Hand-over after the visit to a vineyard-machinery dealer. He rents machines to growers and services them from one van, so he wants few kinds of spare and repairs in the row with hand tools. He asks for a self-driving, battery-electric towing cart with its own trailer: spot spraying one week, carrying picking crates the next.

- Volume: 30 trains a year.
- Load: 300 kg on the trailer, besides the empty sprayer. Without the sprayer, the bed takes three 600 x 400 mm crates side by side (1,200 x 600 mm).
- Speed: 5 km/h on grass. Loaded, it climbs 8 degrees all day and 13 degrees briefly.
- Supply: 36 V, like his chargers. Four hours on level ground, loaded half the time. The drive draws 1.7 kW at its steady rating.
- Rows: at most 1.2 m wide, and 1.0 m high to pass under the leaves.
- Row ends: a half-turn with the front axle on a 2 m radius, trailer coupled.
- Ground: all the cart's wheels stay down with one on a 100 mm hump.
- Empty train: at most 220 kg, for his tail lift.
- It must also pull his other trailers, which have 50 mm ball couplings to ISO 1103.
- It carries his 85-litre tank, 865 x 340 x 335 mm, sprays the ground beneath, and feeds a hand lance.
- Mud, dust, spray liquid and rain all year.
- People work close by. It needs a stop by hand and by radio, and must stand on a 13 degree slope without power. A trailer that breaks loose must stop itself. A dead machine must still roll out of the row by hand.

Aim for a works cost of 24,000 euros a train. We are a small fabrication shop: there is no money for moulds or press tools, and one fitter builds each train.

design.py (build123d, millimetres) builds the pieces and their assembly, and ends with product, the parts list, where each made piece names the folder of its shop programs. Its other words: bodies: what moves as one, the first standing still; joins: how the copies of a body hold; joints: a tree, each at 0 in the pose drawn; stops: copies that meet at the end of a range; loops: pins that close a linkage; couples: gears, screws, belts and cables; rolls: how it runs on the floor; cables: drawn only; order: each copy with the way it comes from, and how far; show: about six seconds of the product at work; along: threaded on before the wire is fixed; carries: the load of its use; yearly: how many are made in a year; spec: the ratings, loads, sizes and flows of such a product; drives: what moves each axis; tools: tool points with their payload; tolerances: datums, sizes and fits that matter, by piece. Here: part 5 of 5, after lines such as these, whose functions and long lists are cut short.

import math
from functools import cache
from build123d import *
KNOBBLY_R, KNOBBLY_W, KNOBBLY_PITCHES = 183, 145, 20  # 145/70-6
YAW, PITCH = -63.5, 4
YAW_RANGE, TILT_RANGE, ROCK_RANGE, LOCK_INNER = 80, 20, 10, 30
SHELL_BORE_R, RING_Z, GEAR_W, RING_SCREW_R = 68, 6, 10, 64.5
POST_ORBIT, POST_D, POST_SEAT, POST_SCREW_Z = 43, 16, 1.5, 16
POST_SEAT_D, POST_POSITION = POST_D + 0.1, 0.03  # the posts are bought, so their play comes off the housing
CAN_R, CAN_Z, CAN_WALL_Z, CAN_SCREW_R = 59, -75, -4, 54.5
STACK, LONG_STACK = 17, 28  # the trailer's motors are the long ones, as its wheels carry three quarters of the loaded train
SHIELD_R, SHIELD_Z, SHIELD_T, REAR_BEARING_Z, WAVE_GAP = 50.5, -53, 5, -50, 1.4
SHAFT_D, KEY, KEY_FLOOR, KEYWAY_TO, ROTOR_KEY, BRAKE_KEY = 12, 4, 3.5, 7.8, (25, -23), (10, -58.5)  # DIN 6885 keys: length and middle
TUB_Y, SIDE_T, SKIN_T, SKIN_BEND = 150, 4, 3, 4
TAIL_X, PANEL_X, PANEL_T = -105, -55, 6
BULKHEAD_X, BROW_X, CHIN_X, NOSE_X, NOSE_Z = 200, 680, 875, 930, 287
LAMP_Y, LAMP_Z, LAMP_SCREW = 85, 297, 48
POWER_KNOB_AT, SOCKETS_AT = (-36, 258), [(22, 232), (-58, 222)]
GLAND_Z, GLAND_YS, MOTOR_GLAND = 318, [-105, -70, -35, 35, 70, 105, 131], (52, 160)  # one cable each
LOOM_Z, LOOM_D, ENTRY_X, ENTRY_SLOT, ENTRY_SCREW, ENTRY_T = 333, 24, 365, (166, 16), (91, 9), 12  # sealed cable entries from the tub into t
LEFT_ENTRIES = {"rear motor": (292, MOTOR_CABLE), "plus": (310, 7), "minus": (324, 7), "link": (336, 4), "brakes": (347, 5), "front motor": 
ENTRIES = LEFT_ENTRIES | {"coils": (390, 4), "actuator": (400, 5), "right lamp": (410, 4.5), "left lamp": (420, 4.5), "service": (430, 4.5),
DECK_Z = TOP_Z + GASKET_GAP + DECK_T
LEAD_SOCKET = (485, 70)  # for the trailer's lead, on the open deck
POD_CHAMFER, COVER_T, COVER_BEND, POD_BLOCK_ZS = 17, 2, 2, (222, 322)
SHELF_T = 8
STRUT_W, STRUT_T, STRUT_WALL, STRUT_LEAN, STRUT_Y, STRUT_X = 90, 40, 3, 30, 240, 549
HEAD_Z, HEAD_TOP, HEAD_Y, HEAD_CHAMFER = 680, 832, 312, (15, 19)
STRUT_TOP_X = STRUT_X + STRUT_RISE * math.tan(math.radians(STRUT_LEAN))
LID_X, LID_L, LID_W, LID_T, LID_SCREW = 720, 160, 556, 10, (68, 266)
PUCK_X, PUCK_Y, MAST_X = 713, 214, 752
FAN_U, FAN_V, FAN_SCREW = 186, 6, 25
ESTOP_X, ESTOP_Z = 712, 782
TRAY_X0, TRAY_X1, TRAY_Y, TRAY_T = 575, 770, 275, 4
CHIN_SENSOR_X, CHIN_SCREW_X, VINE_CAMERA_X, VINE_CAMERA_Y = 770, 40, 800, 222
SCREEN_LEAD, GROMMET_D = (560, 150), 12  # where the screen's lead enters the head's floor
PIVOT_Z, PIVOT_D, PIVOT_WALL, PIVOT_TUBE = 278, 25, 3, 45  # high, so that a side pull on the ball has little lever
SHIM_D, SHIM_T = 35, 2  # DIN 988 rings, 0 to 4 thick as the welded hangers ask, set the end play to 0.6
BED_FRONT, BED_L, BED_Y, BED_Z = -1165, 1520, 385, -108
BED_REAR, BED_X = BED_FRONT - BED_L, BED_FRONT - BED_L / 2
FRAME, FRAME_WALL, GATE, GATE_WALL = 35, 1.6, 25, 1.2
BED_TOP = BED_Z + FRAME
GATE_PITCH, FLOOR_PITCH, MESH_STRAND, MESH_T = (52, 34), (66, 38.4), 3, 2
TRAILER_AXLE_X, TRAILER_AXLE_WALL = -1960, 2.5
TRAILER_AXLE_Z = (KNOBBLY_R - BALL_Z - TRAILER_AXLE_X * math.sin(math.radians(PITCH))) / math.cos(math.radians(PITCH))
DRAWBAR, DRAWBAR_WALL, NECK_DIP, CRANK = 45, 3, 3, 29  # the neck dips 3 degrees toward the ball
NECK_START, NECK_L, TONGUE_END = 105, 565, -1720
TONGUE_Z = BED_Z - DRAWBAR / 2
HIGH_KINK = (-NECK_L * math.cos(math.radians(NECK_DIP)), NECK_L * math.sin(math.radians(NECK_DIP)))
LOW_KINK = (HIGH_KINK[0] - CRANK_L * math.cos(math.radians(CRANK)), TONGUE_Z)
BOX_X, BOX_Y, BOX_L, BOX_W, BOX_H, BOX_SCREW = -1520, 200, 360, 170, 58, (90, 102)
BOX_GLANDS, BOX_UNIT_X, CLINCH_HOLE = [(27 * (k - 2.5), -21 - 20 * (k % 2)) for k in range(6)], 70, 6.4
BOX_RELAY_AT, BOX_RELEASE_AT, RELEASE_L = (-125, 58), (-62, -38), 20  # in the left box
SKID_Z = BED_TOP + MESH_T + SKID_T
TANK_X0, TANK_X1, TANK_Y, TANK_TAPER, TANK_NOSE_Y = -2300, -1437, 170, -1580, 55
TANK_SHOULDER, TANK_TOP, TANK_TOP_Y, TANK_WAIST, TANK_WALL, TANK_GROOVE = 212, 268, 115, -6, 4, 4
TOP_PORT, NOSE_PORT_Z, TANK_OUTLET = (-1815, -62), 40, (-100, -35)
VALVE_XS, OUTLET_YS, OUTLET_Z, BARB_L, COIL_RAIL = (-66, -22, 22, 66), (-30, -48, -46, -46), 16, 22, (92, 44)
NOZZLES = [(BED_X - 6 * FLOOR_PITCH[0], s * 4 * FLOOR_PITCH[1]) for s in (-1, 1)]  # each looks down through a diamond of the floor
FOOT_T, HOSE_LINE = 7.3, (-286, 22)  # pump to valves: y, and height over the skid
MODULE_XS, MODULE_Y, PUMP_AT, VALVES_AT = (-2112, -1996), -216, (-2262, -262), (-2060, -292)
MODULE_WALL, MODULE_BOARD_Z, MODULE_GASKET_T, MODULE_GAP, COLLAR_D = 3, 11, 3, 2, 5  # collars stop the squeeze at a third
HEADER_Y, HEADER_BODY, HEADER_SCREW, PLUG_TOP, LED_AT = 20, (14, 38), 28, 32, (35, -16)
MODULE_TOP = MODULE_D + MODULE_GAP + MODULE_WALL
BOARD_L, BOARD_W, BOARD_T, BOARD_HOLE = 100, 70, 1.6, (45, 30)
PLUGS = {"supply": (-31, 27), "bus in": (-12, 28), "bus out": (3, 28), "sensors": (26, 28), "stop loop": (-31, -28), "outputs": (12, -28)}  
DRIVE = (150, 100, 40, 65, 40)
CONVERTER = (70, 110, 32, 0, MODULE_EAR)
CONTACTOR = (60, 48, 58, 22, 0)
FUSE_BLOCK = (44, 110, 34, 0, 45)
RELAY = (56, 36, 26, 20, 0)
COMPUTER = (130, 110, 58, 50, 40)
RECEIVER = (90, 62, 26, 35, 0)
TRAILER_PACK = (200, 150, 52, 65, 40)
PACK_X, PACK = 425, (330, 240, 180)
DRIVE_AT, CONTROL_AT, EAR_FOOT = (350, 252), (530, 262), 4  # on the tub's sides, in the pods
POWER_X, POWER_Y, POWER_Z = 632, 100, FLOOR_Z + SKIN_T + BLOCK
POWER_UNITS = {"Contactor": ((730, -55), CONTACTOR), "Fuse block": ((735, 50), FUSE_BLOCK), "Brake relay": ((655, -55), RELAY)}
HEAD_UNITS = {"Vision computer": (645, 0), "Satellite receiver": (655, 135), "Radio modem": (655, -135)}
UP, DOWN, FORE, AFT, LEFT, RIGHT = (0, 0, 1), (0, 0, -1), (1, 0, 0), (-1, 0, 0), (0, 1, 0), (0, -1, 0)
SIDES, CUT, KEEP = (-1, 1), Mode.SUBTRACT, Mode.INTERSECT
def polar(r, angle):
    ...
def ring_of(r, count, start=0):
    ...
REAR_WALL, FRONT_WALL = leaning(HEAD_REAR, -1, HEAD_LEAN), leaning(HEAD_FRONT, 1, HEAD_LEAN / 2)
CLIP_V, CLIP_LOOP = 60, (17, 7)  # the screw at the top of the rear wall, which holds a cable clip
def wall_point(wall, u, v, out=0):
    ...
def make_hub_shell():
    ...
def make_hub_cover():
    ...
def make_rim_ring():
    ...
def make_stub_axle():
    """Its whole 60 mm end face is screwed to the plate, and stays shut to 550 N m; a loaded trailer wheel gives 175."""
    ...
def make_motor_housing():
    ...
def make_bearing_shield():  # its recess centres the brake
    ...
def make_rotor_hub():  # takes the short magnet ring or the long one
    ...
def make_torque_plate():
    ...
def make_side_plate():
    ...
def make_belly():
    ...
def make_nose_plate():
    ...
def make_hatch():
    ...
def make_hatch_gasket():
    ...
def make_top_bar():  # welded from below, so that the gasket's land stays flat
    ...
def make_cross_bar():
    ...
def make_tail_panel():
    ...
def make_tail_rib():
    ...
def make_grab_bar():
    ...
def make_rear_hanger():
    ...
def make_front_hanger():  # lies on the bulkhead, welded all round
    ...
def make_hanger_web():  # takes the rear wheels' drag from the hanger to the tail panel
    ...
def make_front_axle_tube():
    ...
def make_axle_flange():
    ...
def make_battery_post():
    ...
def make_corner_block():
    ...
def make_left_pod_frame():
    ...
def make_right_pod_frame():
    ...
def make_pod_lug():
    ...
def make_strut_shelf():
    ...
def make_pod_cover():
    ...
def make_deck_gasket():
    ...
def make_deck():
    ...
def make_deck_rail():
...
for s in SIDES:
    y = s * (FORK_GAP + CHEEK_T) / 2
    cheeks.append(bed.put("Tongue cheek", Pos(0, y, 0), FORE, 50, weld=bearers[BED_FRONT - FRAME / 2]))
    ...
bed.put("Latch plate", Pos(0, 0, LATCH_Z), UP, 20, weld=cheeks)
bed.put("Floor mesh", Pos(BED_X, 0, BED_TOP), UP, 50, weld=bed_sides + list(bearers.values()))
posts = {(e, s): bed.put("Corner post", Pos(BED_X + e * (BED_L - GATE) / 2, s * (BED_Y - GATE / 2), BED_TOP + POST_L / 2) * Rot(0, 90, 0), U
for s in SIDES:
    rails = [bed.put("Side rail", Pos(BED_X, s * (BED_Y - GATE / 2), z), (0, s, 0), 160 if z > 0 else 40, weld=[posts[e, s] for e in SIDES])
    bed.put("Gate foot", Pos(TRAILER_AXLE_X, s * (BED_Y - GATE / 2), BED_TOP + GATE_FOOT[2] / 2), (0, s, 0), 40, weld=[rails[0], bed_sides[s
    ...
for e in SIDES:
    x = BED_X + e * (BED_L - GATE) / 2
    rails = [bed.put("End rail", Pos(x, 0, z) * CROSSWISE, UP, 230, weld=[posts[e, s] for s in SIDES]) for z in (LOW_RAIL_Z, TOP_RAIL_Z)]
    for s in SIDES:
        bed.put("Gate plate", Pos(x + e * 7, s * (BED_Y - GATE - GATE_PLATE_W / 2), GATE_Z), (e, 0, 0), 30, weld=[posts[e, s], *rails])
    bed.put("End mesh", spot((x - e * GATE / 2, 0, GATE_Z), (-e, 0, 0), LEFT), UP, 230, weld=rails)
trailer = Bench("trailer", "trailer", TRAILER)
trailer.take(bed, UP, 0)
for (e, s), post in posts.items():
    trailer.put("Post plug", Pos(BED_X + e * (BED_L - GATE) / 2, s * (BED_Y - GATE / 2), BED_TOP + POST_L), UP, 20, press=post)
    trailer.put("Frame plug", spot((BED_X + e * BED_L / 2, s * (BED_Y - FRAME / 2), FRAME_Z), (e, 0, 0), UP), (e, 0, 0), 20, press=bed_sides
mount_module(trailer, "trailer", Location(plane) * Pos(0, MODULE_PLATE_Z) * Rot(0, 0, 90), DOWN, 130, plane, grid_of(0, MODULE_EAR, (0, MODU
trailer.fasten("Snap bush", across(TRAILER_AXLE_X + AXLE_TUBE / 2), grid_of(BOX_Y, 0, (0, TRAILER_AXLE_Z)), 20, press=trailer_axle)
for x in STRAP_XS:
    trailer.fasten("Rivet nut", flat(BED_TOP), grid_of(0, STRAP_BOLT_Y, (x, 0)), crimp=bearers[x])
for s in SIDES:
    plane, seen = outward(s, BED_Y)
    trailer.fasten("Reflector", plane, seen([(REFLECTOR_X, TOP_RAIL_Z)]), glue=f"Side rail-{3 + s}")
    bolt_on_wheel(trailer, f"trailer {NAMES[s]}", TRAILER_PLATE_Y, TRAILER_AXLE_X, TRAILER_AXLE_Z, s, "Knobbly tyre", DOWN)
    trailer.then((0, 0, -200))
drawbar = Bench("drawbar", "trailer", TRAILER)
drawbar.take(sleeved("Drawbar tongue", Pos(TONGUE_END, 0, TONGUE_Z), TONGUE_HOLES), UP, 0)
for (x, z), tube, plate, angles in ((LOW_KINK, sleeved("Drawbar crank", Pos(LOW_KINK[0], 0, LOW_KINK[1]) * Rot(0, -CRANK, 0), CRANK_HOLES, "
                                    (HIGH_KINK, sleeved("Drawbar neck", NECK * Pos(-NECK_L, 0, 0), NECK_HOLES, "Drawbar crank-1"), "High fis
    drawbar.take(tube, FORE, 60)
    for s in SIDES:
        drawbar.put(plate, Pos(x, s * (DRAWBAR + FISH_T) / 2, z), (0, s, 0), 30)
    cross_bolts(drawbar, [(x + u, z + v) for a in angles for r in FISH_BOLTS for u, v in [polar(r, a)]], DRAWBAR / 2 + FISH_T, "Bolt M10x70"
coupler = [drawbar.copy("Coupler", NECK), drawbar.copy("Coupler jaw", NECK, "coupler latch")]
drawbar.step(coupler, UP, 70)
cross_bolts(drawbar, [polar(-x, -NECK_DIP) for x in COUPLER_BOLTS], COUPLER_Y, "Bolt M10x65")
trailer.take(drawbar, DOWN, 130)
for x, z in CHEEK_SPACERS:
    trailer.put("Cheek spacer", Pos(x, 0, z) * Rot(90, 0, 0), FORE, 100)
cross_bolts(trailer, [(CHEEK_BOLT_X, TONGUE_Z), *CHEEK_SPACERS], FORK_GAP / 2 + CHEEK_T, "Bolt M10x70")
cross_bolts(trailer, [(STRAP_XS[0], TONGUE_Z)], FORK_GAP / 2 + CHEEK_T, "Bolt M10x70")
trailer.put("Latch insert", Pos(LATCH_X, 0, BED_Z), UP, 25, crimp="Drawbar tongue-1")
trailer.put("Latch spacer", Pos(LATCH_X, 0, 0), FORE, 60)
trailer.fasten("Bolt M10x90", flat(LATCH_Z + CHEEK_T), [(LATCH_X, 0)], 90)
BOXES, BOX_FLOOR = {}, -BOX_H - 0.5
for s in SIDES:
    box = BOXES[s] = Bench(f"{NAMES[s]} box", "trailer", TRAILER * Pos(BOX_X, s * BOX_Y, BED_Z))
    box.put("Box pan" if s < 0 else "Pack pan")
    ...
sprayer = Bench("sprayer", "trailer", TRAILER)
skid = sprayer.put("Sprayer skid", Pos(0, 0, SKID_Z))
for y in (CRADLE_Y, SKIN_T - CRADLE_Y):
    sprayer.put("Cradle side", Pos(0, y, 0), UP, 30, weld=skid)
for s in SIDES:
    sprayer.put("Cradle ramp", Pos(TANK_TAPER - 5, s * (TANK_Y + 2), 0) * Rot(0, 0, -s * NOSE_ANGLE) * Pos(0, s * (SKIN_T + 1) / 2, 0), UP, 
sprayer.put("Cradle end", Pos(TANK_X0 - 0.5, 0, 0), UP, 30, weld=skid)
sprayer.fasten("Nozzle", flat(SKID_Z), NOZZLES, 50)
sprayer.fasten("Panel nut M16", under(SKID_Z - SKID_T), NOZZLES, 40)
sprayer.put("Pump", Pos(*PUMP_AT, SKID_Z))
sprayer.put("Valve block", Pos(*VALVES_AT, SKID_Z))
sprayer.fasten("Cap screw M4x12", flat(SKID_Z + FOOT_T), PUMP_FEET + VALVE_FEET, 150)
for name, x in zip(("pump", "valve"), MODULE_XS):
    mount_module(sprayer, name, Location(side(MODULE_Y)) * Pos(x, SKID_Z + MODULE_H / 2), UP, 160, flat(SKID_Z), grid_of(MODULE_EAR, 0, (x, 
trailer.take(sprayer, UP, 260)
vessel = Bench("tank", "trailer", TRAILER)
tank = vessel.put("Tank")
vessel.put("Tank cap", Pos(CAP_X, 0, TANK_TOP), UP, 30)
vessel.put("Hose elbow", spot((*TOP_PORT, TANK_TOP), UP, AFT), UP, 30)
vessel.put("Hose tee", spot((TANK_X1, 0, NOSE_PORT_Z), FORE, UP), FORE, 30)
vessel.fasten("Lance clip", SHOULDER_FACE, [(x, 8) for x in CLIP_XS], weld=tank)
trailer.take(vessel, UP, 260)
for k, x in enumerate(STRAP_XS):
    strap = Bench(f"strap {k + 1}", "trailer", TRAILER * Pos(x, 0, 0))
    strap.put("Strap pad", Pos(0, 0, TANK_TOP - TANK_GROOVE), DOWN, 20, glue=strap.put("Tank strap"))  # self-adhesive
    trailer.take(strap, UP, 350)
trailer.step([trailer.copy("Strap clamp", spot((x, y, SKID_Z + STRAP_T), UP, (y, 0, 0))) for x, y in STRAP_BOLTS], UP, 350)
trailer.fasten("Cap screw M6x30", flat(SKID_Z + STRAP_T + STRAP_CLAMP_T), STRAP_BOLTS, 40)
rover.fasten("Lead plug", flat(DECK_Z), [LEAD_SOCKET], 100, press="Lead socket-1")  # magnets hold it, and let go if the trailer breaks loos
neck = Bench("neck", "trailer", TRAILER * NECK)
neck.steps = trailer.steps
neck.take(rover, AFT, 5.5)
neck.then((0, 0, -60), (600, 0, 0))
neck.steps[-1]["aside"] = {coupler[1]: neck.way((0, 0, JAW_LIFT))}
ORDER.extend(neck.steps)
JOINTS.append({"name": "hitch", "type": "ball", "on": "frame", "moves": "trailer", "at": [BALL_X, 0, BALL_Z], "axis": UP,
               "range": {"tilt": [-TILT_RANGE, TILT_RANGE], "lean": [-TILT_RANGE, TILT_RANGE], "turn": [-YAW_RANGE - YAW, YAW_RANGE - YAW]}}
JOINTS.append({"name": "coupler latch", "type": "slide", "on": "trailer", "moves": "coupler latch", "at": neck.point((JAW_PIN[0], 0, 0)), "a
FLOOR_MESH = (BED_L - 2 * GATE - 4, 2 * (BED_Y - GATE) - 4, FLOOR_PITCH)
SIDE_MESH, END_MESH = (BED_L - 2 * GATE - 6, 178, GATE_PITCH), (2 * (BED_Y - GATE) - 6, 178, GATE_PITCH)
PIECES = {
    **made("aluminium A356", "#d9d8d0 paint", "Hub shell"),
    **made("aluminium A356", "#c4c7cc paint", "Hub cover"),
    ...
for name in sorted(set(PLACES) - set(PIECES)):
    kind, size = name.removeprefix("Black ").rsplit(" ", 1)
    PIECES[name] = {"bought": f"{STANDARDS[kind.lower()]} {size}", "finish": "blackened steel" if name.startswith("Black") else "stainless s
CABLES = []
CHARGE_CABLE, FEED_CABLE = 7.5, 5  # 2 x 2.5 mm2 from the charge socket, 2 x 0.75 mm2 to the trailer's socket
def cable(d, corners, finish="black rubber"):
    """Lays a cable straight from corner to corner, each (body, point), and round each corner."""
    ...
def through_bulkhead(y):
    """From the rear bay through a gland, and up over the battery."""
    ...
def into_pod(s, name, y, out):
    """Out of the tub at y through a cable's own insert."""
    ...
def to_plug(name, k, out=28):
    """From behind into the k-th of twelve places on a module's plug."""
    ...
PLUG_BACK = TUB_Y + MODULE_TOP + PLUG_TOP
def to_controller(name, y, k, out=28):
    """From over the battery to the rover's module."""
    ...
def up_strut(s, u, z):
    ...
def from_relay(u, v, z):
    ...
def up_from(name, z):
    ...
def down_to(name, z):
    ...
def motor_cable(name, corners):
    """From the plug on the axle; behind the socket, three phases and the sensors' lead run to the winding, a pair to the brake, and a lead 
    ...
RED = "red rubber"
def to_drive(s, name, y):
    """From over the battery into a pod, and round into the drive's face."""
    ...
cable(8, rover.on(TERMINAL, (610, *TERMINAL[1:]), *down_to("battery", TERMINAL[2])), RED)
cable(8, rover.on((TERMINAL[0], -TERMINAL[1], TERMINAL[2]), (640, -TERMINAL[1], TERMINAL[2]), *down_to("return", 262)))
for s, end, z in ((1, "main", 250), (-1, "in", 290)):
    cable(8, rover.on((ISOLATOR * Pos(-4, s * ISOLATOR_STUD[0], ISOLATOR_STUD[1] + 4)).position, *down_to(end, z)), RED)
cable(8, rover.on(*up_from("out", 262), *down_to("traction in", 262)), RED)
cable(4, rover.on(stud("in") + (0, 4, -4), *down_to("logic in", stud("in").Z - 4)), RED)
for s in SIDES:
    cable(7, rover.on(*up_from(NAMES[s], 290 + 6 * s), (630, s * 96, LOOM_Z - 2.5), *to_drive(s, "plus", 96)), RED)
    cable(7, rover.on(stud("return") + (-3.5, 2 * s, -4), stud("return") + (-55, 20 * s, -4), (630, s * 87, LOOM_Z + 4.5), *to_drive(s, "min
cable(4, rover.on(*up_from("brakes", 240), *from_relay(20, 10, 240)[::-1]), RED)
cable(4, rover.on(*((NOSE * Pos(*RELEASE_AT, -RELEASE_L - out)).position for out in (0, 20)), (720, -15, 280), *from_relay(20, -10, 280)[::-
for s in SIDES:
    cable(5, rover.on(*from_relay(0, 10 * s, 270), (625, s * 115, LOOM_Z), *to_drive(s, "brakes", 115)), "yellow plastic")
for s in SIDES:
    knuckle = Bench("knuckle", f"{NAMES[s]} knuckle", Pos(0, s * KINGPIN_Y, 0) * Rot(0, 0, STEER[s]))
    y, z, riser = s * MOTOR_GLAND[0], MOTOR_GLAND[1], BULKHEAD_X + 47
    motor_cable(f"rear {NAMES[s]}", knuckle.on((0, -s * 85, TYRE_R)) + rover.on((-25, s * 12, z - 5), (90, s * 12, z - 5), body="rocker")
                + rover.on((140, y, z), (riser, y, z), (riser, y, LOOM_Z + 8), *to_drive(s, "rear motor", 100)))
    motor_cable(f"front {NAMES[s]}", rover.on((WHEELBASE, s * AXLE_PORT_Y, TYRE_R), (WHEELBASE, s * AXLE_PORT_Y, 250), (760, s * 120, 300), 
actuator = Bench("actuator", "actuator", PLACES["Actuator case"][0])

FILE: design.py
cable(5, actuator.on((116, -45, 0), (150, -45, 0)) + rover.on((135, 45, 265), (110, 70, GLAND_Z), *through_bulkhead(70), (330, 50, 345)) + to_controller("actuator", -60, 3))
cable(6, actuator.on((116, -33, 0), (180, -33, 0)) + rover.on((130, 95, 265), (110, GLAND_YS[-1], GLAND_Z), (640, GLAND_YS[-1], GLAND_Z), *down_to("steering", 262)), RED)

# Rover controller
cable(4, rover.on(*up_from("logic", 270), (620, -55, LOOM_Z)) + to_controller("logic", -55, 9), RED)
cable(4, rover.on(*from_relay(-20, 8, LOOM_Z)) + to_controller("coils", -47, 11))
(x, y), _ = POWER_UNITS["Contactor"]
cable(4, rover.on((POWER_UNITS["Brake relay"][0][0] + RELAY[0] / 2, y, POWER_Z + 18), (x - CONTACTOR[0] / 2, y, POWER_Z + 18)))
cable(4, rover.on(*up_from("logic", 312), (620, 121, LOOM_Z), *into_pod(1, "logic", 121, 180), (596, 166, LOOM_Z), (596, 166, 285), (CONTROL_AT[0] + CONVERTER[0] / 2, 166, 285)), RED)
cable(4, rover.on((DRIVE_AT[0] + DRIVE[0] / 2, -170, 257), (450, -170, 257), (450, -PLUG_BACK - 28, 257)) + to_plug("rover", 0))
cable(4, rover.on(*to_drive(1, "link", 100)[::-1], *to_drive(-1, "link", 100)))
for s in SIDES:
    y = s * LAMP_Y
    cable(4.5, rover.on((PANEL_X + 1, y, LAMP_Z), (PANEL_X + 8, y, LAMP_Z), (PANEL_X + 26, y + 6 * s, 313), (100, s * 105, GLAND_Z), *through_bulkhead(s * 105), (290, s * 80, 352))
          + to_controller(f"{NAMES[s]} lamp", -80, 1 + (s > 0), 20 + 2 * s))
tail_leads = ((CHARGE_CABLE, SOCKETS_AT[0], 8, 35, rover.on(*through_bulkhead(35), (640, 35, LOOM_Z), *down_to("charge", 292))),
              (4.5, SOCKETS_AT[1], 8, -70, rover.on(*through_bulkhead(-70)) + to_controller("service", -70, 4, 36)),
              (4.5, POWER_KNOB_AT, 11, -35, rover.on((BULKHEAD_X + 18, -35, GLAND_Z), (BULKHEAD_X + 40, -35, 305), (PACK_X - PACK[0] / 2, -35, 305))))
for d, (y, z), r, gland_y, end in tail_leads:
    cable(d, rover.on((PANEL_X + 9, y, z + r), (PANEL_X + 9, y, GLAND_Z), (60, y, GLAND_Z), (100, gland_y, GLAND_Z)) + end)
x, y = LEAD_SOCKET

cable(4, rover.on((x, y - 3, DECK_Z - 18), (x, y - 3, 336)) + to_controller("lead", -50, 6, 44))
cable(FEED_CABLE, rover.on((x + 4, y, DECK_Z - 18), (x + 4, y, 335), (640, 44, 335), *down_to("trailer", 280)), RED)

# Head
UNIT_Z = HEAD_Z + COVER_T + TRAY_T
COMPUTER_X0, COMPUTER_X1 = (HEAD_UNITS["Vision computer"][0] + s * COMPUTER[0] / 2 for s in SIDES)


def to_computer(y, z, x=COMPUTER_X1 + 40):
    return [(x, y, z), (COMPUTER_X1, y, z)]


cable(6, rover.on((CONTROL_AT[0], TUB_Y + CONVERTER[2], CONTROL_AT[1]), (CONTROL_AT[0], STRUT_Y, CONTROL_AT[1]), *up_strut(1, 0, 735), *to_computer(42, 735, 755)), RED)
cable(5, to_plug("rover", 7, STRUT_Y - PLUG_BACK)[::-1] + rover.on(*up_strut(-1, 4.75, 735)[1:], *to_computer(-42, 735, 755)))
cable(5, to_plug("rover", 5, STRUT_Y - PLUG_BACK)[::-1] + rover.on(*up_strut(-1, -2.75, ESTOP_Z)[1:], (STRUT_TOP_X - 2.75, -HEAD_Y - COVER_T + 47, ESTOP_Z)), "yellow plastic")
x, y = HEAD_UNITS["Radio modem"]
cable(3, rover.on((ESTOP_X + 5, -HEAD_Y - COVER_T + 47, ESTOP_Z - 10), (ESTOP_X + 5, -200, ESTOP_Z - 10), (x, y - 20, 750), (x, y - 20, UNIT_Z + RECEIVER[2])), "yellow plastic")
cable(4, rover.on(wall_point(REAR_WALL, 0, 0, -COVER_T - 26), wall_point(REAR_WALL, 0, 0, -COVER_T - 70), (COMPUTER_X1 + 30, 0, 775), *to_computer(0, 735, COMPUTER_X1 + 30)))
cable(4, rover.on(wall_point(FRONT_WALL, 0, 0, -COVER_T - 26), wall_point(FRONT_WALL, 0, 0, -COVER_T - 70), *to_computer(12, 725, 770)))
cable(5, rover.on((CHIN_SENSOR_X + CHIN_SCREW_X, 0, HEAD_Z), (CHIN_SENSOR_X + CHIN_SCREW_X, 0, 705), (COMPUTER_X1, 0, 705)))
loop_v, loop_out = CLIP_V - CLIP_LOOP[0], -COVER_T - CLIP_LOOP[1]
along_wall = (FAN_U - 30, FAN_V + 20, -12), (FAN_U - 60, FAN_V + 20, -12), (80, loop_v, loop_out), (-80, loop_v, loop_out)
cable(3, rover.on(*(wall_point(REAR_WALL, *at) for at in along_wall), (COMPUTER_X0 + 20, 80, 725), (COMPUTER_X0 + 20, COMPUTER[1] / 2, 725)))
for s, unit_name in zip(SIDES, ("Radio modem", "Satellite receiver")):
    x, y = HEAD_UNITS[unit_name]
    cable(4, rover.on((VINE_CAMERA_X, s * VINE_CAMERA_Y, HEAD_Z), (VINE_CAMERA_X, s * VINE_CAMERA_Y, 712), *to_computer(s * 26, 712, 780)))
    cable(5, rover.on((x, y - s * RECEIVER[1] / 2, UNIT_Z + 14), (x, s * COMPUTER[1] / 2, UNIT_Z + 14)))
for (x, y), unit_name, u in (((PUCK_X, PUCK_Y), "Satellite receiver", 25), ((PUCK_X, -PUCK_Y), "Satellite receiver", -25), ((MAST_X, 0), "Radio modem", 25)):
    end = HEAD_UNITS[unit_name][0] + u, HEAD_UNITS[unit_name][1]
    cable(3, rover.on((x, y, HEAD_TOP + LID_T - 20), (x, y, 795), (*end, 790), (*end, UNIT_Z + RECEIVER[2])))
u, out = CONSOLE_LEAD
cable(5, desk.on(SLOPE.from_local_coords((u, 14, -9)), (u, 0, out), (u, -100, out)) + rover.on((*SCREEN_LEAD, 655), (*SCREEN_LEAD, 712), (SCREEN_LEAD[0], 30, 712), (COMPUTER_X0, 30, 712)))
for at in BUTTONS_AT:
    cable(2, desk.on(SLOPE.from_local_coords((*at, -12)), SLOPE.from_local_coords((*at, -20)), SLOPE.from_local_coords((SCREEN_AT[0] - 36, at[1] * 0.6 - 8, -20)), SLOPE.from_local_coords((SCREEN_AT[0] - 36, at[1] * 0.6 - 8, -9))))

# Inside each module, from the header to the board's plugs
for module in MODULES.values():
    for u, v in PLUGS.values():
        x, y = math.copysign(4, -v), HEADER_Y + u / 2
        cable(2, module.on((x, y, MODULE_TOP - MODULE_WALL), (x, y, 29), (-v, u, 29), (-v, u, MODULE_BOARD_Z + BOARD_T + 2)), "grey plastic")

# Trailer: the lead hangs slack enough for full lock either way, and runs inside the drawbar, under its sleeves
LOW = -14.5
DRIVE_REAR, PACK_REAR = BOX_UNIT_X - DRIVE[0] / 2, BOX_UNIT_X - TRAILER_PACK[0] / 2


def into_box(s, k, back):
    """From behind a box through one of its glands, to the drive, the pack or, by the last gland on the left, the brake relay."""
    y, z = BOX_GLANDS[k]
    end = BOX_RELAY_AT[0] - RELAY[0] / 2 if BOX_GLANDS[k] == BOX_GLANDS[-1] else PACK_REAR
    inside = [(-BOX_L / 2 + 30, y, z), *((x, 0.4 * y, -38) for x in (DRIVE_REAR - 30, DRIVE_REAR))] if s < 0 else [(end, y, z)]
    return BOXES[s].on((-BOX_L / 2 - back, y, z), *inside)


def kink(at, before, after):
    x, z = polar(LOW / math.cos(math.radians(after - before) / 2), 90 + (before + after) / 2)
    return at[0] + x, 0, at[1] + z


cable(6, rover.on((*LEAD_SOCKET, DECK_Z + 42), (*LEAD_SOCKET, 445), (380, 100, 405), (235, 190, 410), (150, 200, 420)) + neck.on((-70, 0, -62), (-80, 0, LOW))
      + trailer.on(kink(HIGH_KINK, CRANK, -NECK_DIP), kink(LOW_KINK, 0, CRANK), (TONGUE_END - 20, 0, TONGUE_Z + LOW)) + to_plug("trailer", 1))
PAST_MODULE = TRAILER_AXLE_X + 82
motor_cable("trailer right", trailer.on((TRAILER_AXLE_X, -BOX_Y, TRAILER_AXLE_Z), (TRAILER_AXLE_X + 70, -BOX_Y, TRAILER_AXLE_Z), (PAST_MODULE, -BOX_Y - 110, TRAILER_AXLE_Z + 45))
            + into_box(-1, 0, 80))  # its bight lets the plug's nut come out of the axle tube
motor_cable("trailer left", trailer.on(*((x, y, TRAILER_AXLE_Z) for x, y in ((TRAILER_AXLE_X, BOX_Y), (PAST_MODULE, BOX_Y), (PAST_MODULE, -BOX_Y)))) + into_box(-1, 1, 80))
cable(7, into_box(1, 0, 62)[::-1] + into_box(-1, 4, 62), RED)
cable(7, into_box(1, 1, 80)[::-1] + into_box(-1, 3, 80))
cable(4.5, to_plug("trailer", 10)[::-1] + into_box(-1, 2, 100))
cable(5, to_plug("trailer", 0, 40)[::-1] + into_box(1, 2, 100))
cable(4.5, to_plug("trailer", 2, 24)[::-1] + into_box(1, 3, 115), RED)
cable(5, into_box(1, 5, 45)[::-1] + into_box(-1, 5, 45), "yellow plastic")
(x, z), relay_face = BOX_RELEASE_AT, BOX_RELAY_AT[0] + RELAY[0] / 2
cable(4, BOXES[1].on((x, BOX_W / 2 - RELEASE_L, z), (x, 49, z), (relay_face, 49, z)))
cable(4, BOXES[1].on((PACK_REAR, 58, -52), (relay_face, 58, -52)), RED)

# Sprayer: tank, pump, valves. Two valves feed the nozzles that look down through the bed; the other two end in couplings for a lance or boom.
# What is not sprayed leaves by the relief valve for the tee on the tank's nose, where some stirs the tank and the rest returns by the orange hose.
MESH_GAP = (BED_X + 3 * FLOOR_PITCH[0] / 2, -13 * FLOOR_PITCH[1] / 2)


def on_skid(*points):
    return trailer.on(*((x, y, SKID_Z + z) for x, y, z in points))


def through_floor(u, z):
    return on_skid((MESH_GAP[0] + u, MESH_GAP[1], BED_Z - 12 - SKID_Z), (MESH_GAP[0] + u, MESH_GAP[1], z))


cable(5, to_plug("trailer", 8, 40)[::-1] + through_floor(-4, 100) + on_skid((-1900, -316, 100)) + to_plug("valve", 10))
cable(5, to_plug("valve", 9)[::-1] + to_plug("pump", 8))
cable(4.5, to_plug("valve", 0)[::-1] + on_skid((VALVES_AT[0] + 130, -320, 75), (VALVES_AT[0] + 130, VALVES_AT[1], COIL_RAIL[1]), (VALVES_AT[0] + COIL_RAIL[0], VALVES_AT[1], COIL_RAIL[1])))
cable(4.5, to_plug("pump", 3)[::-1] + on_skid((PUMP_AT[0] + 82, -316, 70), (PUMP_AT[0] + 82, PUMP_AT[1], 60), (PUMP_AT[0] + 54, PUMP_AT[1], 60)))
cable(5, into_box(1, 4, 122)[::-1] + through_floor(4, 42) + on_skid((-1900, -266, 42), (PUMP_AT[0] + 54, -266, 42)), RED)
inlet, HOSE_D = (PUMP_AT[1], SKID_Z + PUMP_INLET_Z), 17
cable(HOSE_D, trailer.on((TANK_X0 - 20, *TANK_OUTLET), (TANK_X0 - 90, *TANK_OUTLET), (TANK_X0 - 90, *inlet), (PUMP_AT[0] - 2, *inlet)))
cable(HOSE_D, on_skid(*((x, *HOSE_LINE) for x in (PUMP_AT[0] + 68, VALVES_AT[0] - 93))))
for u, v, (x, y), back in zip(VALVE_XS, OUTLET_YS, NOZZLES, (95, 115)):
    run = (VALVES_AT[0] + u - BARB_L, VALVES_AT[1] + v), (x - back, VALVES_AT[1] + v), (x - back, y), (x - BARB_L, y)
    cable(12, on_skid(*((*at, OUTLET_Z) for at in run)))
over, nose = TANK_TOP + 14, TANK_X1 + 14
cable(HOSE_D, on_skid((VALVES_AT[0] + 93, *HOSE_LINE), (VALVES_AT[0] + 200, *HOSE_LINE), (nose, HOSE_LINE[0], 10), (nose, 0, 10), (nose, 0, NOSE_PORT_Z - 34 - SKID_Z)))
cable(HOSE_D, trailer.on((TOP_PORT[0] - 34, TOP_PORT[1], over), (TOP_PORT[0] - 100, TOP_PORT[1], over), (TOP_PORT[0] - 100, -TOP_PORT[1], over), (TANK_TAPER - 20, -TOP_PORT[1], over + 6), (nose - 50, 25, over - 3),
                     (nose + 8, 8, over - 36), (nose + 30, 0, over - 90), (nose + 24, 0, over - 140), (nose, 0, NOSE_PORT_Z + 54), (nose, 0, NOSE_PORT_Z + 34)), "#f59a12 plastic")



def drive_on(metres, **joints):
    turns = {wheel: math.degrees(1000 * metres / KNOBBLY_R) for wheel in TYRES if "trailer" in wheel}
    return {"move": {"roll": 1000 * metres, **turns, **{name.replace("_", "."): value for name, value in joints.items()}}, "seconds": 1.5, "steady": True}


SHOW = [drive_on(0.7, steering=STRAIGHT, hitch_turn=-YAW / 2), drive_on(1.4, hitch_turn=-YAW), drive_on(2.1, steering=RAM_RANGE[1], hitch_turn=25 - YAW), drive_on(2.8, steering=STRAIGHT, hitch_turn=-YAW)]

if __name__ == "__main__":
    assembly = Compound(children=[
        *[at * make_hub_shell() for at in PLACES["Hub shell"]],  # Hub shell
        *[at * make_hub_cover() for at in PLACES["Hub cover"]],  # Hub cover
        *[at * make_rim_ring() for at in PLACES["Rim ring"]],  # Rim ring
        *[at * make_motor_housing() for at in PLACES["Motor housing"]],  # Motor housing
        *[at * make_bearing_shield() for at in PLACES["Bearing shield"]],  # Bearing shield
        *[at * make_rotor_hub() for at in PLACES["Rotor hub"]],  # Rotor hub
        *[at * make_camera_bezel() for at in PLACES["Camera bezel"]],  # Camera bezel
        PLACES["Stop block"][0] * make_stop_block(),  # Stop block-1
        PLACES["Left stop block"][0] * make_left_stop_block(),  # Left stop block-1
        PLACES["Power plate"][0] * make_power_plate(),  # Power plate-1
        PLACES["Head tray"][0] * make_head_tray(),  # Head tray-1
        PLACES["Battery clamp"][0] * make_battery_clamp(),  # Battery clamp-1
        *[at * make_stub_axle() for at in PLACES["Stub axle"]],  # Stub axle
        PLACES["Pivot pin"][0] * make_pivot_pin(),  # Pivot pin-1
        PLACES["Pivot keeper"][0] * make_pivot_keeper(),  # Pivot keeper-1
        PLACES["Pivot tube"][0] * make_pivot_tube(),  # Pivot tube-1
        *[at * make_torque_plate() for at in PLACES["Torque plate"]],  # Torque plate
        *[at * make_upright() for at in PLACES["Upright"]],  # Upright
        *[at * make_kingpin_ear() for at in PLACES["Kingpin ear"]],  # Kingpin ear
        *[at * make_steering_arm() for at in PLACES["Steering arm"]],  # Steering arm
        PLACES["Actuator anchor"][0] * make_actuator_anchor(),  # Actuator anchor-1
        PLACES["Tie rod"][0] * make_tie_rod(),  # Tie rod-1
        *[at * make_cheek_spacer() for at in PLACES["Cheek spacer"]],  # Cheek spacer
        PLACES["Latch spacer"][0] * make_latch_spacer(),  # Latch spacer-1
        PLACES["Hitch spacer"][0] * make_hitch_spacer(),  # Hitch spacer-1
        *[at * make_drawbar_sleeve() for at in PLACES["Drawbar sleeve"]],  # Drawbar sleeve
        *[at * make_actuator_pin() for at in PLACES["Actuator pin"]],  # Actuator pin
        *[at * make_side_plate() for at in PLACES["Side plate"]],  # Side plate
        PLACES["Belly"][0] * make_belly(),  # Belly-1
        PLACES["Nose plate"][0] * make_nose_plate(),  # Nose plate-1
        PLACES["Hatch"][0] * make_hatch(),  # Hatch-1
        PLACES["Hanger web"][0] * make_hanger_web(),  # Hanger web-1
        PLACES["Tail panel"][0] * make_tail_panel(),  # Tail panel-1
        PLACES["Tail rib"][0] * make_tail_rib(),  # Tail rib-1
        PLACES["Rear hanger"][0] * make_rear_hanger(),  # Rear hanger-1
        PLACES["Front hanger"][0] * make_front_hanger(),  # Front hanger-1
        *[at * make_axle_flange() for at in PLACES["Axle flange"]],  # Axle flange
        PLACES["Left pod frame"][0] * make_left_pod_frame(),  # Left pod frame-1
        PLACES["Right pod frame"][0] * make_right_pod_frame(),  # Right pod frame-1
        *[at * make_pod_lug() for at in PLACES["Pod lug"]],  # Pod lug
        *[at * make_strut_shelf() for at in PLACES["Strut shelf"]],  # Strut shelf
        *[at * make_pod_cover() for at in PLACES["Pod cover"]],  # Pod cover
        *[at * make_strut_end() for at in PLACES["Strut end"]],  # Strut end
        PLACES["Head shell"][0] * make_head_shell(),  # Head shell-1
        PLACES["Head hood"][0] * make_head_hood(),  # Head hood-1
        PLACES["Stop guard"][0] * make_stop_guard(),  # Stop guard-1
        *[at * make_top_bar() for at in PLACES["Top bar"]],  # Top bar
        *[at * make_cross_bar() for at in PLACES["Cross bar"]],  # Cross bar
        *[at * make_grab_bar() for at in PLACES["Grab bar"]],  # Grab bar
        PLACES["Front axle tube"][0] * make_front_axle_tube(),  # Front axle tube-1
        *[at * make_corner_block() for at in PLACES["Corner block"]],  # Corner block
        *[at * make_strut() for at in PLACES["Strut"]],  # Strut
        PLACES["Rear beam"][0] * make_rear_beam(),  # Rear beam-1
        *[at * make_battery_post() for at in PLACES["Battery post"]],  # Battery post
        PLACES["Deck"][0] * make_deck(),  # Deck-1
        *[at * make_deck_rail() for at in PLACES["Deck rail"]],  # Deck rail
        PLACES["Battery pad"][0] * make_battery_pad(),  # Battery pad-1
        PLACES["Deck gasket"][0] * make_deck_gasket(),  # Deck gasket-1
        PLACES["Hatch gasket"][0] * make_hatch_gasket(),  # Hatch gasket-1
        *[at * make_module_gasket() for at in PLACES["Module gasket"]],  # Module gasket
        *[at * make_strap_pad() for at in PLACES["Strap pad"]],  # Strap pad
        PLACES["Head lid"][0] * make_head_lid(),  # Head lid-1
        PLACES["Console"][0] * make_console(),  # Console-1
        PLACES["Fan grille"][0] * make_fan_grille(),  # Fan grille-1
        *[at * make_module_box() for at in PLACES["Module box"]],  # Module box
        *[at * make_module_lid() for at in PLACES["Module lid"]],  # Module lid
        PLACES["Hitch plate"][0] * make_hitch_plate(),  # Hitch plate-1
        PLACES["Hitch beam"][0] * make_hitch_beam(),  # Hitch beam-1
        *[at * make_bed_side() for at in PLACES["Bed side"]],  # Bed side
        *[at * make_bed_bearer() for at in PLACES["Bed bearer"]],  # Bed bearer
        *[at * make_strap_bearer() for at in PLACES["Strap bearer"]],  # Strap bearer
        *[at * make_corner_post() for at in PLACES["Corner post"]],  # Corner post
        *[at * make_side_rail() for at in PLACES["Side rail"]],  # Side rail
        *[at * make_end_rail() for at in PLACES["End rail"]],  # End rail
        *[at * make_gate_plate() for at in PLACES["Gate plate"]],  # Gate plate
        PLACES["Trailer axle tube"][0] * make_trailer_axle_tube(),  # Trailer axle tube-1
        *[at * make_axle_hanger() for at in PLACES["Axle hanger"]],  # Axle hanger
        *[at * make_tongue_cheek() for at in PLACES["Tongue cheek"]],  # Tongue cheek
        *[at * make_tongue_lug() for at in PLACES["Tongue lug"]],  # Tongue lug
        PLACES["Latch plate"][0] * make_latch_plate(),  # Latch plate-1
        *[at * make_gate_foot() for at in PLACES["Gate foot"]],  # Gate foot
        PLACES["Module plate"][0] * make_module_plate(),  # Module plate-1
        *[at * make_box_lid() for at in PLACES["Box lid"]],  # Box lid
        PLACES["Drawbar neck"][0] * make_drawbar_neck(),  # Drawbar neck-1
        PLACES["Drawbar crank"][0] * make_drawbar_crank(),  # Drawbar crank-1
        PLACES["Drawbar tongue"][0] * make_drawbar_tongue(),  # Drawbar tongue-1
        *[at * make_high_fish_plate() for at in PLACES["High fish plate"]],  # High fish plate
        *[at * make_low_fish_plate() for at in PLACES["Low fish plate"]],  # Low fish plate
        PLACES["Box pan"][0] * make_box_pan(),  # Box pan-1
        PLACES["Pack pan"][0] * make_pack_pan(),  # Pack pan-1
        PLACES["Sprayer skid"][0] * make_sprayer_skid(),  # Sprayer skid-1
        *[at * make_cradle_side() for at in PLACES["Cradle side"]],  # Cradle side
        *[at * make_cradle_ramp() for at in PLACES["Cradle ramp"]],  # Cradle ramp
        PLACES["Cradle end"][0] * make_cradle_end(),  # Cradle end-1
        *[at * make_tank_strap() for at in PLACES["Tank strap"]],  # Tank strap
        *[at * make_strap_clamp() for at in PLACES["Strap clamp"]],  # Strap clamp
        *[at * make_kingpin() for at in PLACES["Kingpin"]],  # Kingpin
        *[at * make_controller_board() for at in PLACES["Controller board"]],  # Controller board
        *[at * make_stator_stack(STACK) for at in PLACES["Stator stack"]],  # Stator stack
        *[at * make_stator_stack(LONG_STACK) for at in PLACES["Long stator stack"]],  # Long stator stack
        *[at * make_stator_winding(STACK) for at in PLACES["Stator winding"]],  # Stator winding
        *[at * make_stator_winding(LONG_STACK) for at in PLACES["Long stator winding"]],  # Long stator winding
        *[at * make_magnet_ring(STACK) for at in PLACES["Magnet ring"]],  # Magnet ring
        *[at * make_magnet_ring(LONG_STACK) for at in PLACES["Long magnet ring"]],  # Long magnet ring
        *[at * make_sun_shaft() for at in PLACES["Sun shaft"]],  # Sun shaft
        *[at * make_planet() for at in PLACES["Planet"]],  # Planet
        *[at * make_ring_gear() for at in PLACES["Ring gear"]],  # Ring gear
        *[at * make_planet_carrier() for at in PLACES["Planet carrier"]],  # Planet carrier
        *[at * make_brake_body() for at in PLACES["Brake body"]],  # Brake body
        *[at * make_brake_disc() for at in PLACES["Brake disc"]],  # Brake disc
        *[at * make_brake_hub() for at in PLACES["Brake hub"]],  # Brake hub
        *[at * make_key(ROTOR_KEY[0]) for at in PLACES["Rotor key"]],  # Rotor key
        *[at * make_key(BRAKE_KEY[0]) for at in PLACES["Brake key"]],  # Brake key
        *[at * make_wave_washer() for at in PLACES["Wave washer"]],  # Wave washer
        *[at * make_encoder() for at in PLACES["Encoder"]],  # Encoder
        *[at * make_magnet() for at in PLACES["Encoder magnet"]],  # Encoder magnet
        *[at * make_inner_ring(6001) for at in PLACES["Bearing 6001 inner ring"]],  # Bearing 6001 inner ring
        *[at * make_outer_ring(6001) for at in PLACES["Bearing 6001 outer ring"]],  # Bearing 6001 outer ring
        *[at * make_inner_ring(6203) for at in PLACES["Bearing 6203 inner ring"]],  # Bearing 6203 inner ring
        *[at * make_outer_ring(6203) for at in PLACES["Bearing 6203 outer ring"]],  # Bearing 6203 outer ring
        *[at * make_inner_ring(6812) for at in PLACES["Bearing 6812 inner ring"]],  # Bearing 6812 inner ring
        *[at * make_outer_ring(6812) for at in PLACES["Bearing 6812 outer ring"]],  # Bearing 6812 outer ring
        *[at * make_o_ring() for at in PLACES["O-ring"]],  # O-ring
        *[at * make_shaft_seal() for at in PLACES["Shaft seal"]],  # Shaft seal
        *[at * make_turf_tyre() for at in PLACES["Turf tyre"]],  # Turf tyre
        *[at * make_knobbly_tyre() for at in PLACES["Knobbly tyre"]],  # Knobbly tyre
        *[at * make_valve() for at in PLACES["Valve"]],  # Valve
        *[at * make_motor_socket() for at in PLACES["Motor socket"]],  # Motor socket
        *[at * make_motor_plug() for at in PLACES["Motor plug"]],  # Motor plug
        *[at * make_ring(3.2, 5.7, 6.5) for at in PLACES["Lead sleeve"]],  # Lead sleeve
        *[at * make_flanged_bush(25, 28, 16.5, 35, 1.5) for at in PLACES["Pivot bush"]],  # Pivot bush
        PLACES["Pivot shim"][0] * make_ring(PIVOT_D, SHIM_D, SHIM_T),  # Pivot shim-1
        *[at * make_flanged_bush(16, 18, 17, 24, 1) for at in PLACES["Kingpin bush"]],  # Kingpin bush
        *[at * make_buffer() for at in PLACES["Buffer"]],  # Buffer
        *[at * make_rod_end_eye() for at in PLACES["Rod end eye"]],  # Rod end eye
        *[at * make_rod_end_ball() for at in PLACES["Rod end ball"]],  # Rod end ball
        PLACES["Actuator case"][0] * make_actuator_case(),  # Actuator case-1
        PLACES["Actuator rod"][0] * make_actuator_rod(),  # Actuator rod-1
        PLACES["Tow ball"][0] * make_tow_ball(),  # Tow ball-1
        PLACES["Coupler"][0] * make_coupler(),  # Coupler-1
        PLACES["Coupler jaw"][0] * make_coupler_jaw(),  # Coupler jaw-1
        *[at * make_lamp() for at in PLACES["Lamp"]],  # Lamp
        *[at * make_eye_bolt() for at in PLACES["Eye bolt"]],  # Eye bolt
        PLACES["Isolator"][0] * make_isolator(),  # Isolator-1
        PLACES["Isolator key"][0] * make_isolator_key(),  # Isolator key-1
        PLACES["Power knob"][0] * make_power_knob(),  # Power knob-1
        *[at * make_release_switch() for at in PLACES["Release switch"]],  # Release switch
        *[at * make_socket() for at in PLACES["Socket"]],  # Socket
        PLACES["Lead socket"][0] * make_lead_socket(),  # Lead socket-1
        PLACES["Lead plug"][0] * make_lead_plug(),  # Lead plug-1
        *[at * make_snap_bush(6) for at in PLACES["Snap bush"]],  # Snap bush
        *[at * make_snap_bush(SHELF_T + SKIN_T) for at in PLACES["Long snap bush"]],  # Long snap bush
        PLACES["Grommet"][0] * make_grommet(),  # Grommet-1
        *[at * make_blind_grommet(SIDE_T) for at in PLACES["Access plug"]],  # Access plug
        *[at * make_blind_grommet(SKIN_T) for at in PLACES["Pod plug"]],  # Pod plug
        *[at * make_blind_grommet(SKIN_T, beak=10) for at in PLACES["Drain"]],  # Drain
        PLACES["Right cable entry"][0] * make_cable_entry(len(ENTRIES)),  # Right cable entry-1
        PLACES["Left cable entry"][0] * make_cable_entry(len(LEFT_ENTRIES)),  # Left cable entry-1
        *[at * make_tube_plug(GATE, GATE_WALL) for at in PLACES["Post plug"]],  # Post plug
        *[at * make_tube_plug(FRAME, FRAME_WALL) for at in PLACES["Frame plug"]],  # Frame plug
        *[at * make_header() for at in PLACES["Header"]],  # Header
        *[at * make_header_gasket() for at in PLACES["Header gasket"]],  # Header gasket
        *[at * make_module_plug() for at in PLACES["Module plug"]],  # Module plug
        *[at * make_light_pipe() for at in PLACES["Light pipe"]],  # Light pipe
        *[at * make_cable_gland() for at in PLACES["Cable gland"]],  # Cable gland
        *[at * make_panel_nut(12) for at in PLACES["Panel nut M12"]],  # Panel nut M12
        *[at * make_panel_nut(16) for at in PLACES["Panel nut M16"]],  # Panel nut M16
        *[at * make_panel_nut(22) for at in PLACES["Panel nut M22"]],  # Panel nut M22
        PLACES["Stop button body"][0] * make_stop_body(),  # Stop button body-1
        PLACES["Stop button head"][0] * make_stop_head(),  # Stop button head-1
        PLACES["Stop button contacts"][0] * make_stop_contacts(),  # Stop button contacts-1
        PLACES["Screen"][0] * make_screen(),  # Screen-1
        *[at * make_push_button() for at in PLACES["Push button"]],  # Push button
        *[at * make_stereo_camera() for at in PLACES["Stereo camera"]],  # Stereo camera
        *[at * make_camera_glass() for at in PLACES["Camera glass"]],  # Camera glass
        PLACES["Fan"][0] * make_fan(),  # Fan-1
        *[at * make_flat_antenna() for at in PLACES["Flat antenna"]],  # Flat antenna
        PLACES["Mast antenna"][0] * make_mast_antenna(),  # Mast antenna-1
        PLACES["Cable clip"][0] * make_cable_clip(),  # Cable clip-1
        *[at * make_unit(DRIVE, fins=9, ears=True, plain=15) for at in PLACES["Dual drive"]],  # Dual drive
        PLACES["Converter"][0] * make_unit(CONVERTER, fins=6, ears=True),  # Converter-1
        PLACES["Contactor"][0] * make_unit(CONTACTOR, studs="Contactor"),  # Contactor-1
        PLACES["Fuse block"][0] * make_unit(FUSE_BLOCK, studs="Fuse block"),  # Fuse block-1
        *[at * make_unit(RELAY) for at in PLACES["Brake relay"]],  # Brake relay
        PLACES["Vision computer"][0] * make_unit(COMPUTER, fins=10),  # Vision computer-1
        PLACES["Satellite receiver"][0] * make_unit(RECEIVER),  # Satellite receiver-1
        PLACES["Radio modem"][0] * make_unit(RECEIVER),  # Radio modem-1
        PLACES["Trailer pack"][0] * make_unit(TRAILER_PACK),  # Trailer pack-1
        PLACES["Ground sensor"][0] * make_ground_sensor(),  # Ground sensor-1
        *[at * make_vine_camera() for at in PLACES["Vine camera"]],  # Vine camera
        PLACES["Battery"][0] * make_battery(),  # Battery-1
        PLACES["Floor mesh"][0] * make_mesh(*FLOOR_MESH),  # Floor mesh-1
        *[at * make_mesh(*SIDE_MESH) for at in PLACES["Side mesh"]],  # Side mesh
        *[at * make_mesh(*END_MESH) for at in PLACES["End mesh"]],  # End mesh
        *[at * make_lashing_eye() for at in PLACES["Lashing eye"]],  # Lashing eye
        *[at * make_reflector() for at in PLACES["Reflector"]],  # Reflector
        *[at * make_rivet_nut(6) for at in PLACES["Rivet nut"]],  # Rivet nut
        *[at * make_rivet_nut(6, closed=True) for at in PLACES["Closed rivet nut"]],  # Closed rivet nut
        PLACES["Latch insert"][0] * make_rivet_nut(10),  # Latch insert-1
        PLACES["Tank"][0] * make_tank(),  # Tank-1
        PLACES["Tank cap"][0] * make_tank_cap(),  # Tank cap-1
        PLACES["Hose elbow"][0] * make_hose_elbow(),  # Hose elbow-1
        PLACES["Hose tee"][0] * make_hose_elbow((34, -34)),  # Hose tee-1
        *[at * make_nozzle() for at in PLACES["Nozzle"]],  # Nozzle
        *[at * make_lance_clip() for at in PLACES["Lance clip"]],  # Lance clip
        PLACES["Pump"][0] * make_pump(),  # Pump-1
        PLACES["Valve block"][0] * make_valve_block(),  # Valve block-1
        *[at * make_tapping_screw(9.5) for at in PLACES["Tapping screw"]],  # Tapping screw
        *[at * make_clinch_nut() for at in PLACES["Clinch nut"]],  # Clinch nut
        *[at * make_ring(6.4, 18, 1.6) for at in PLACES["Large washer"]],  # Large washer
        *[at * make_ring(10.5, 20, 2) for at in PLACES["Washer M10"]],  # Washer M10
        *[at * make_countersunk_screw(8, 25) for at in PLACES["Axle screw"]],  # Axle screw
        *[at * make_nut(10, 5) for at in PLACES["Thin nut M10"]],  # Thin nut M10
        *[at * make_button_screw(4, 16) for at in PLACES["Black button screw M4x16"]],  # Black button screw M4x16
        *[at * make_button_screw(5, 12) for at in PLACES["Black button screw M5x12"]],  # Black button screw M5x12
        *[at * make_button_screw(6, 20) for at in PLACES["Black button screw M6x20"]],  # Black button screw M6x20
        *[at * make_cap_screw(3, 16) for at in PLACES["Black cap screw M3x16"]],  # Black cap screw M3x16
        *[at * make_cap_screw(8, 20) for at in PLACES["Black cap screw M8x20"]],  # Black cap screw M8x20
        *[at * make_bolt(10, 40) for at in PLACES["Bolt M10x40"]],  # Bolt M10x40
        *[at * make_bolt(10, 65) for at in PLACES["Bolt M10x65"]],  # Bolt M10x65
        *[at * make_bolt(10, 70) for at in PLACES["Bolt M10x70"]],  # Bolt M10x70
        PLACES["Bolt M10x90"][0] * make_bolt(10, 90),  # Bolt M10x90-1
        PLACES["Bolt M12x90"][0] * make_bolt(12, 90),  # Bolt M12x90-1
        *[at * make_bolt(8, 25) for at in PLACES["Bolt M8x25"]],  # Bolt M8x25
        *[at * make_bolt(8, 35) for at in PLACES["Bolt M8x35"]],  # Bolt M8x35
        *[at * make_button_screw(4, 10) for at in PLACES["Button screw M4x10"]],  # Button screw M4x10
        *[at * make_button_screw(4, 12) for at in PLACES["Button screw M4x12"]],  # Button screw M4x12
        *[at * make_button_screw(4, 25) for at in PLACES["Button screw M4x25"]],  # Button screw M4x25
        *[at * make_button_screw(5, 12) for at in PLACES["Button screw M5x12"]],  # Button screw M5x12
        *[at * make_button_screw(5, 20) for at in PLACES["Button screw M5x20"]],  # Button screw M5x20
        *[at * make_button_screw(5, 8) for at in PLACES["Button screw M5x8"]],  # Button screw M5x8
        *[at * make_button_screw(6, 10) for at in PLACES["Button screw M6x10"]],  # Button screw M6x10
        *[at * make_cap_screw(10, 40) for at in PLACES["Cap screw M10x40"]],  # Cap screw M10x40
        *[at * make_cap_screw(3, 10) for at in PLACES["Cap screw M3x10"]],  # Cap screw M3x10
        *[at * make_cap_screw(3, 20) for at in PLACES["Cap screw M3x20"]],  # Cap screw M3x20
        *[at * make_cap_screw(4, 10) for at in PLACES["Cap screw M4x10"]],  # Cap screw M4x10
        *[at * make_cap_screw(4, 12) for at in PLACES["Cap screw M4x12"]],  # Cap screw M4x12
        *[at * make_cap_screw(4, 16) for at in PLACES["Cap screw M4x16"]],  # Cap screw M4x16
        *[at * make_cap_screw(4, 20) for at in PLACES["Cap screw M4x20"]],  # Cap screw M4x20
        *[at * make_cap_screw(4, 8) for at in PLACES["Cap screw M4x8"]],  # Cap screw M4x8
        *[at * make_cap_screw(5, 14) for at in PLACES["Cap screw M5x14"]],  # Cap screw M5x14
        *[at * make_cap_screw(5, 20) for at in PLACES["Cap screw M5x20"]],  # Cap screw M5x20
        *[at * make_cap_screw(6, 30) for at in PLACES["Cap screw M6x30"]],  # Cap screw M6x30
        *[at * make_cap_screw(8, 20) for at in PLACES["Cap screw M8x20"]],  # Cap screw M8x20
        *[at * make_cap_screw(8, 25) for at in PLACES["Cap screw M8x25"]],  # Cap screw M8x25
        *[at * make_countersunk_screw(8, 35) for at in PLACES["Countersunk screw M8x35"]],  # Countersunk screw M8x35
        *[at * make_nut(10, 8.4, 3) for at in PLACES["Lock nut M10"]],  # Lock nut M10
        PLACES["Lock nut M12"][0] * make_nut(12, 10.8, 3.6),  # Lock nut M12-1
        PLACES["Lock nut M20"][0] * make_nut(20, 18, 6),  # Lock nut M20-1
        *[at * make_nut(4, 3.2, 1.8) for at in PLACES["Lock nut M4"]],  # Lock nut M4
        *[at * make_nut(5, 4.7, 1.5) for at in PLACES["Lock nut M5"]],  # Lock nut M5
        *[at * make_nut(8, 6.8, 2.4) for at in PLACES["Lock nut M8"]],  # Lock nut M8
        *[at * make_nut(10, 8.4) for at in PLACES["Nut M10"]],  # Nut M10
        *[at * make_set_screw(5, 8) for at in PLACES["Set screw M5x8"]],  # Set screw M5x8
        *[at * make_stud(8, 190) for at in PLACES["Stud M8x190"]],  # Stud M8x190
    ])

product = {
    "name": "Vineyard towing rover with powered trailer",
    "yearly": 30,
    "pieces": PIECES,
    "bodies": BODIES,
    "joins": JOINS,
    "joints": JOINTS,
    "loops": LOOPS,
    "couples": COUPLES,
    "stops": [{"joint": "rocker", "at": s * ROCK_RANGE, "between": [beam_bar, buffer]} for s, buffer in zip(SIDES, buffers)],
    "rolls": {"along": FORE, "wheels": [[wheel, TYRES[wheel]] for wheel in TYRES if "trailer" not in wheel]},
    "drives": DRIVES,
    "tools": [{"on": "Floor mesh-1", "at": trailer.point((TRAILER_AXLE_X + 100, 0, BED_TOP)), "payload_kg": 300}],
    "carries": [{"on": ["Floor mesh-1"], "newtons": 2950}],
    "cables": CABLES,
    "order": ORDER,
    "show": SHOW,
    # The planet carrier's seats are placed from the face and register that take the axle; the sun shaft's bearing seat is bored with that register.
    "tolerances": {"Motor housing": {"general": "ISO 2768-mK", "datums": [[CAN_R - 1, 0, CAN_Z], [SHIELD_R, 0, SHIELD_Z]],
                                     "features": [{"at": [*at, RING_Z - POST_SEAT / 2], "size": "H7", "position": POST_POSITION} for at in ring_of(POST_ORBIT + POST_SEAT_D / 2, 3, 60)]}},
    # The trailer's wheels push 460 N all day and 1080 N at the peak; the rover's four add 600 N all day, about what its grip on grass allows.
    # Watts are those of the rated pull at 5 km/h; the hours are on level ground, loaded half of the time.
    "spec": {"grams": 172000, "volts": 36, "watts": 1700, "run_hours": 4},
}
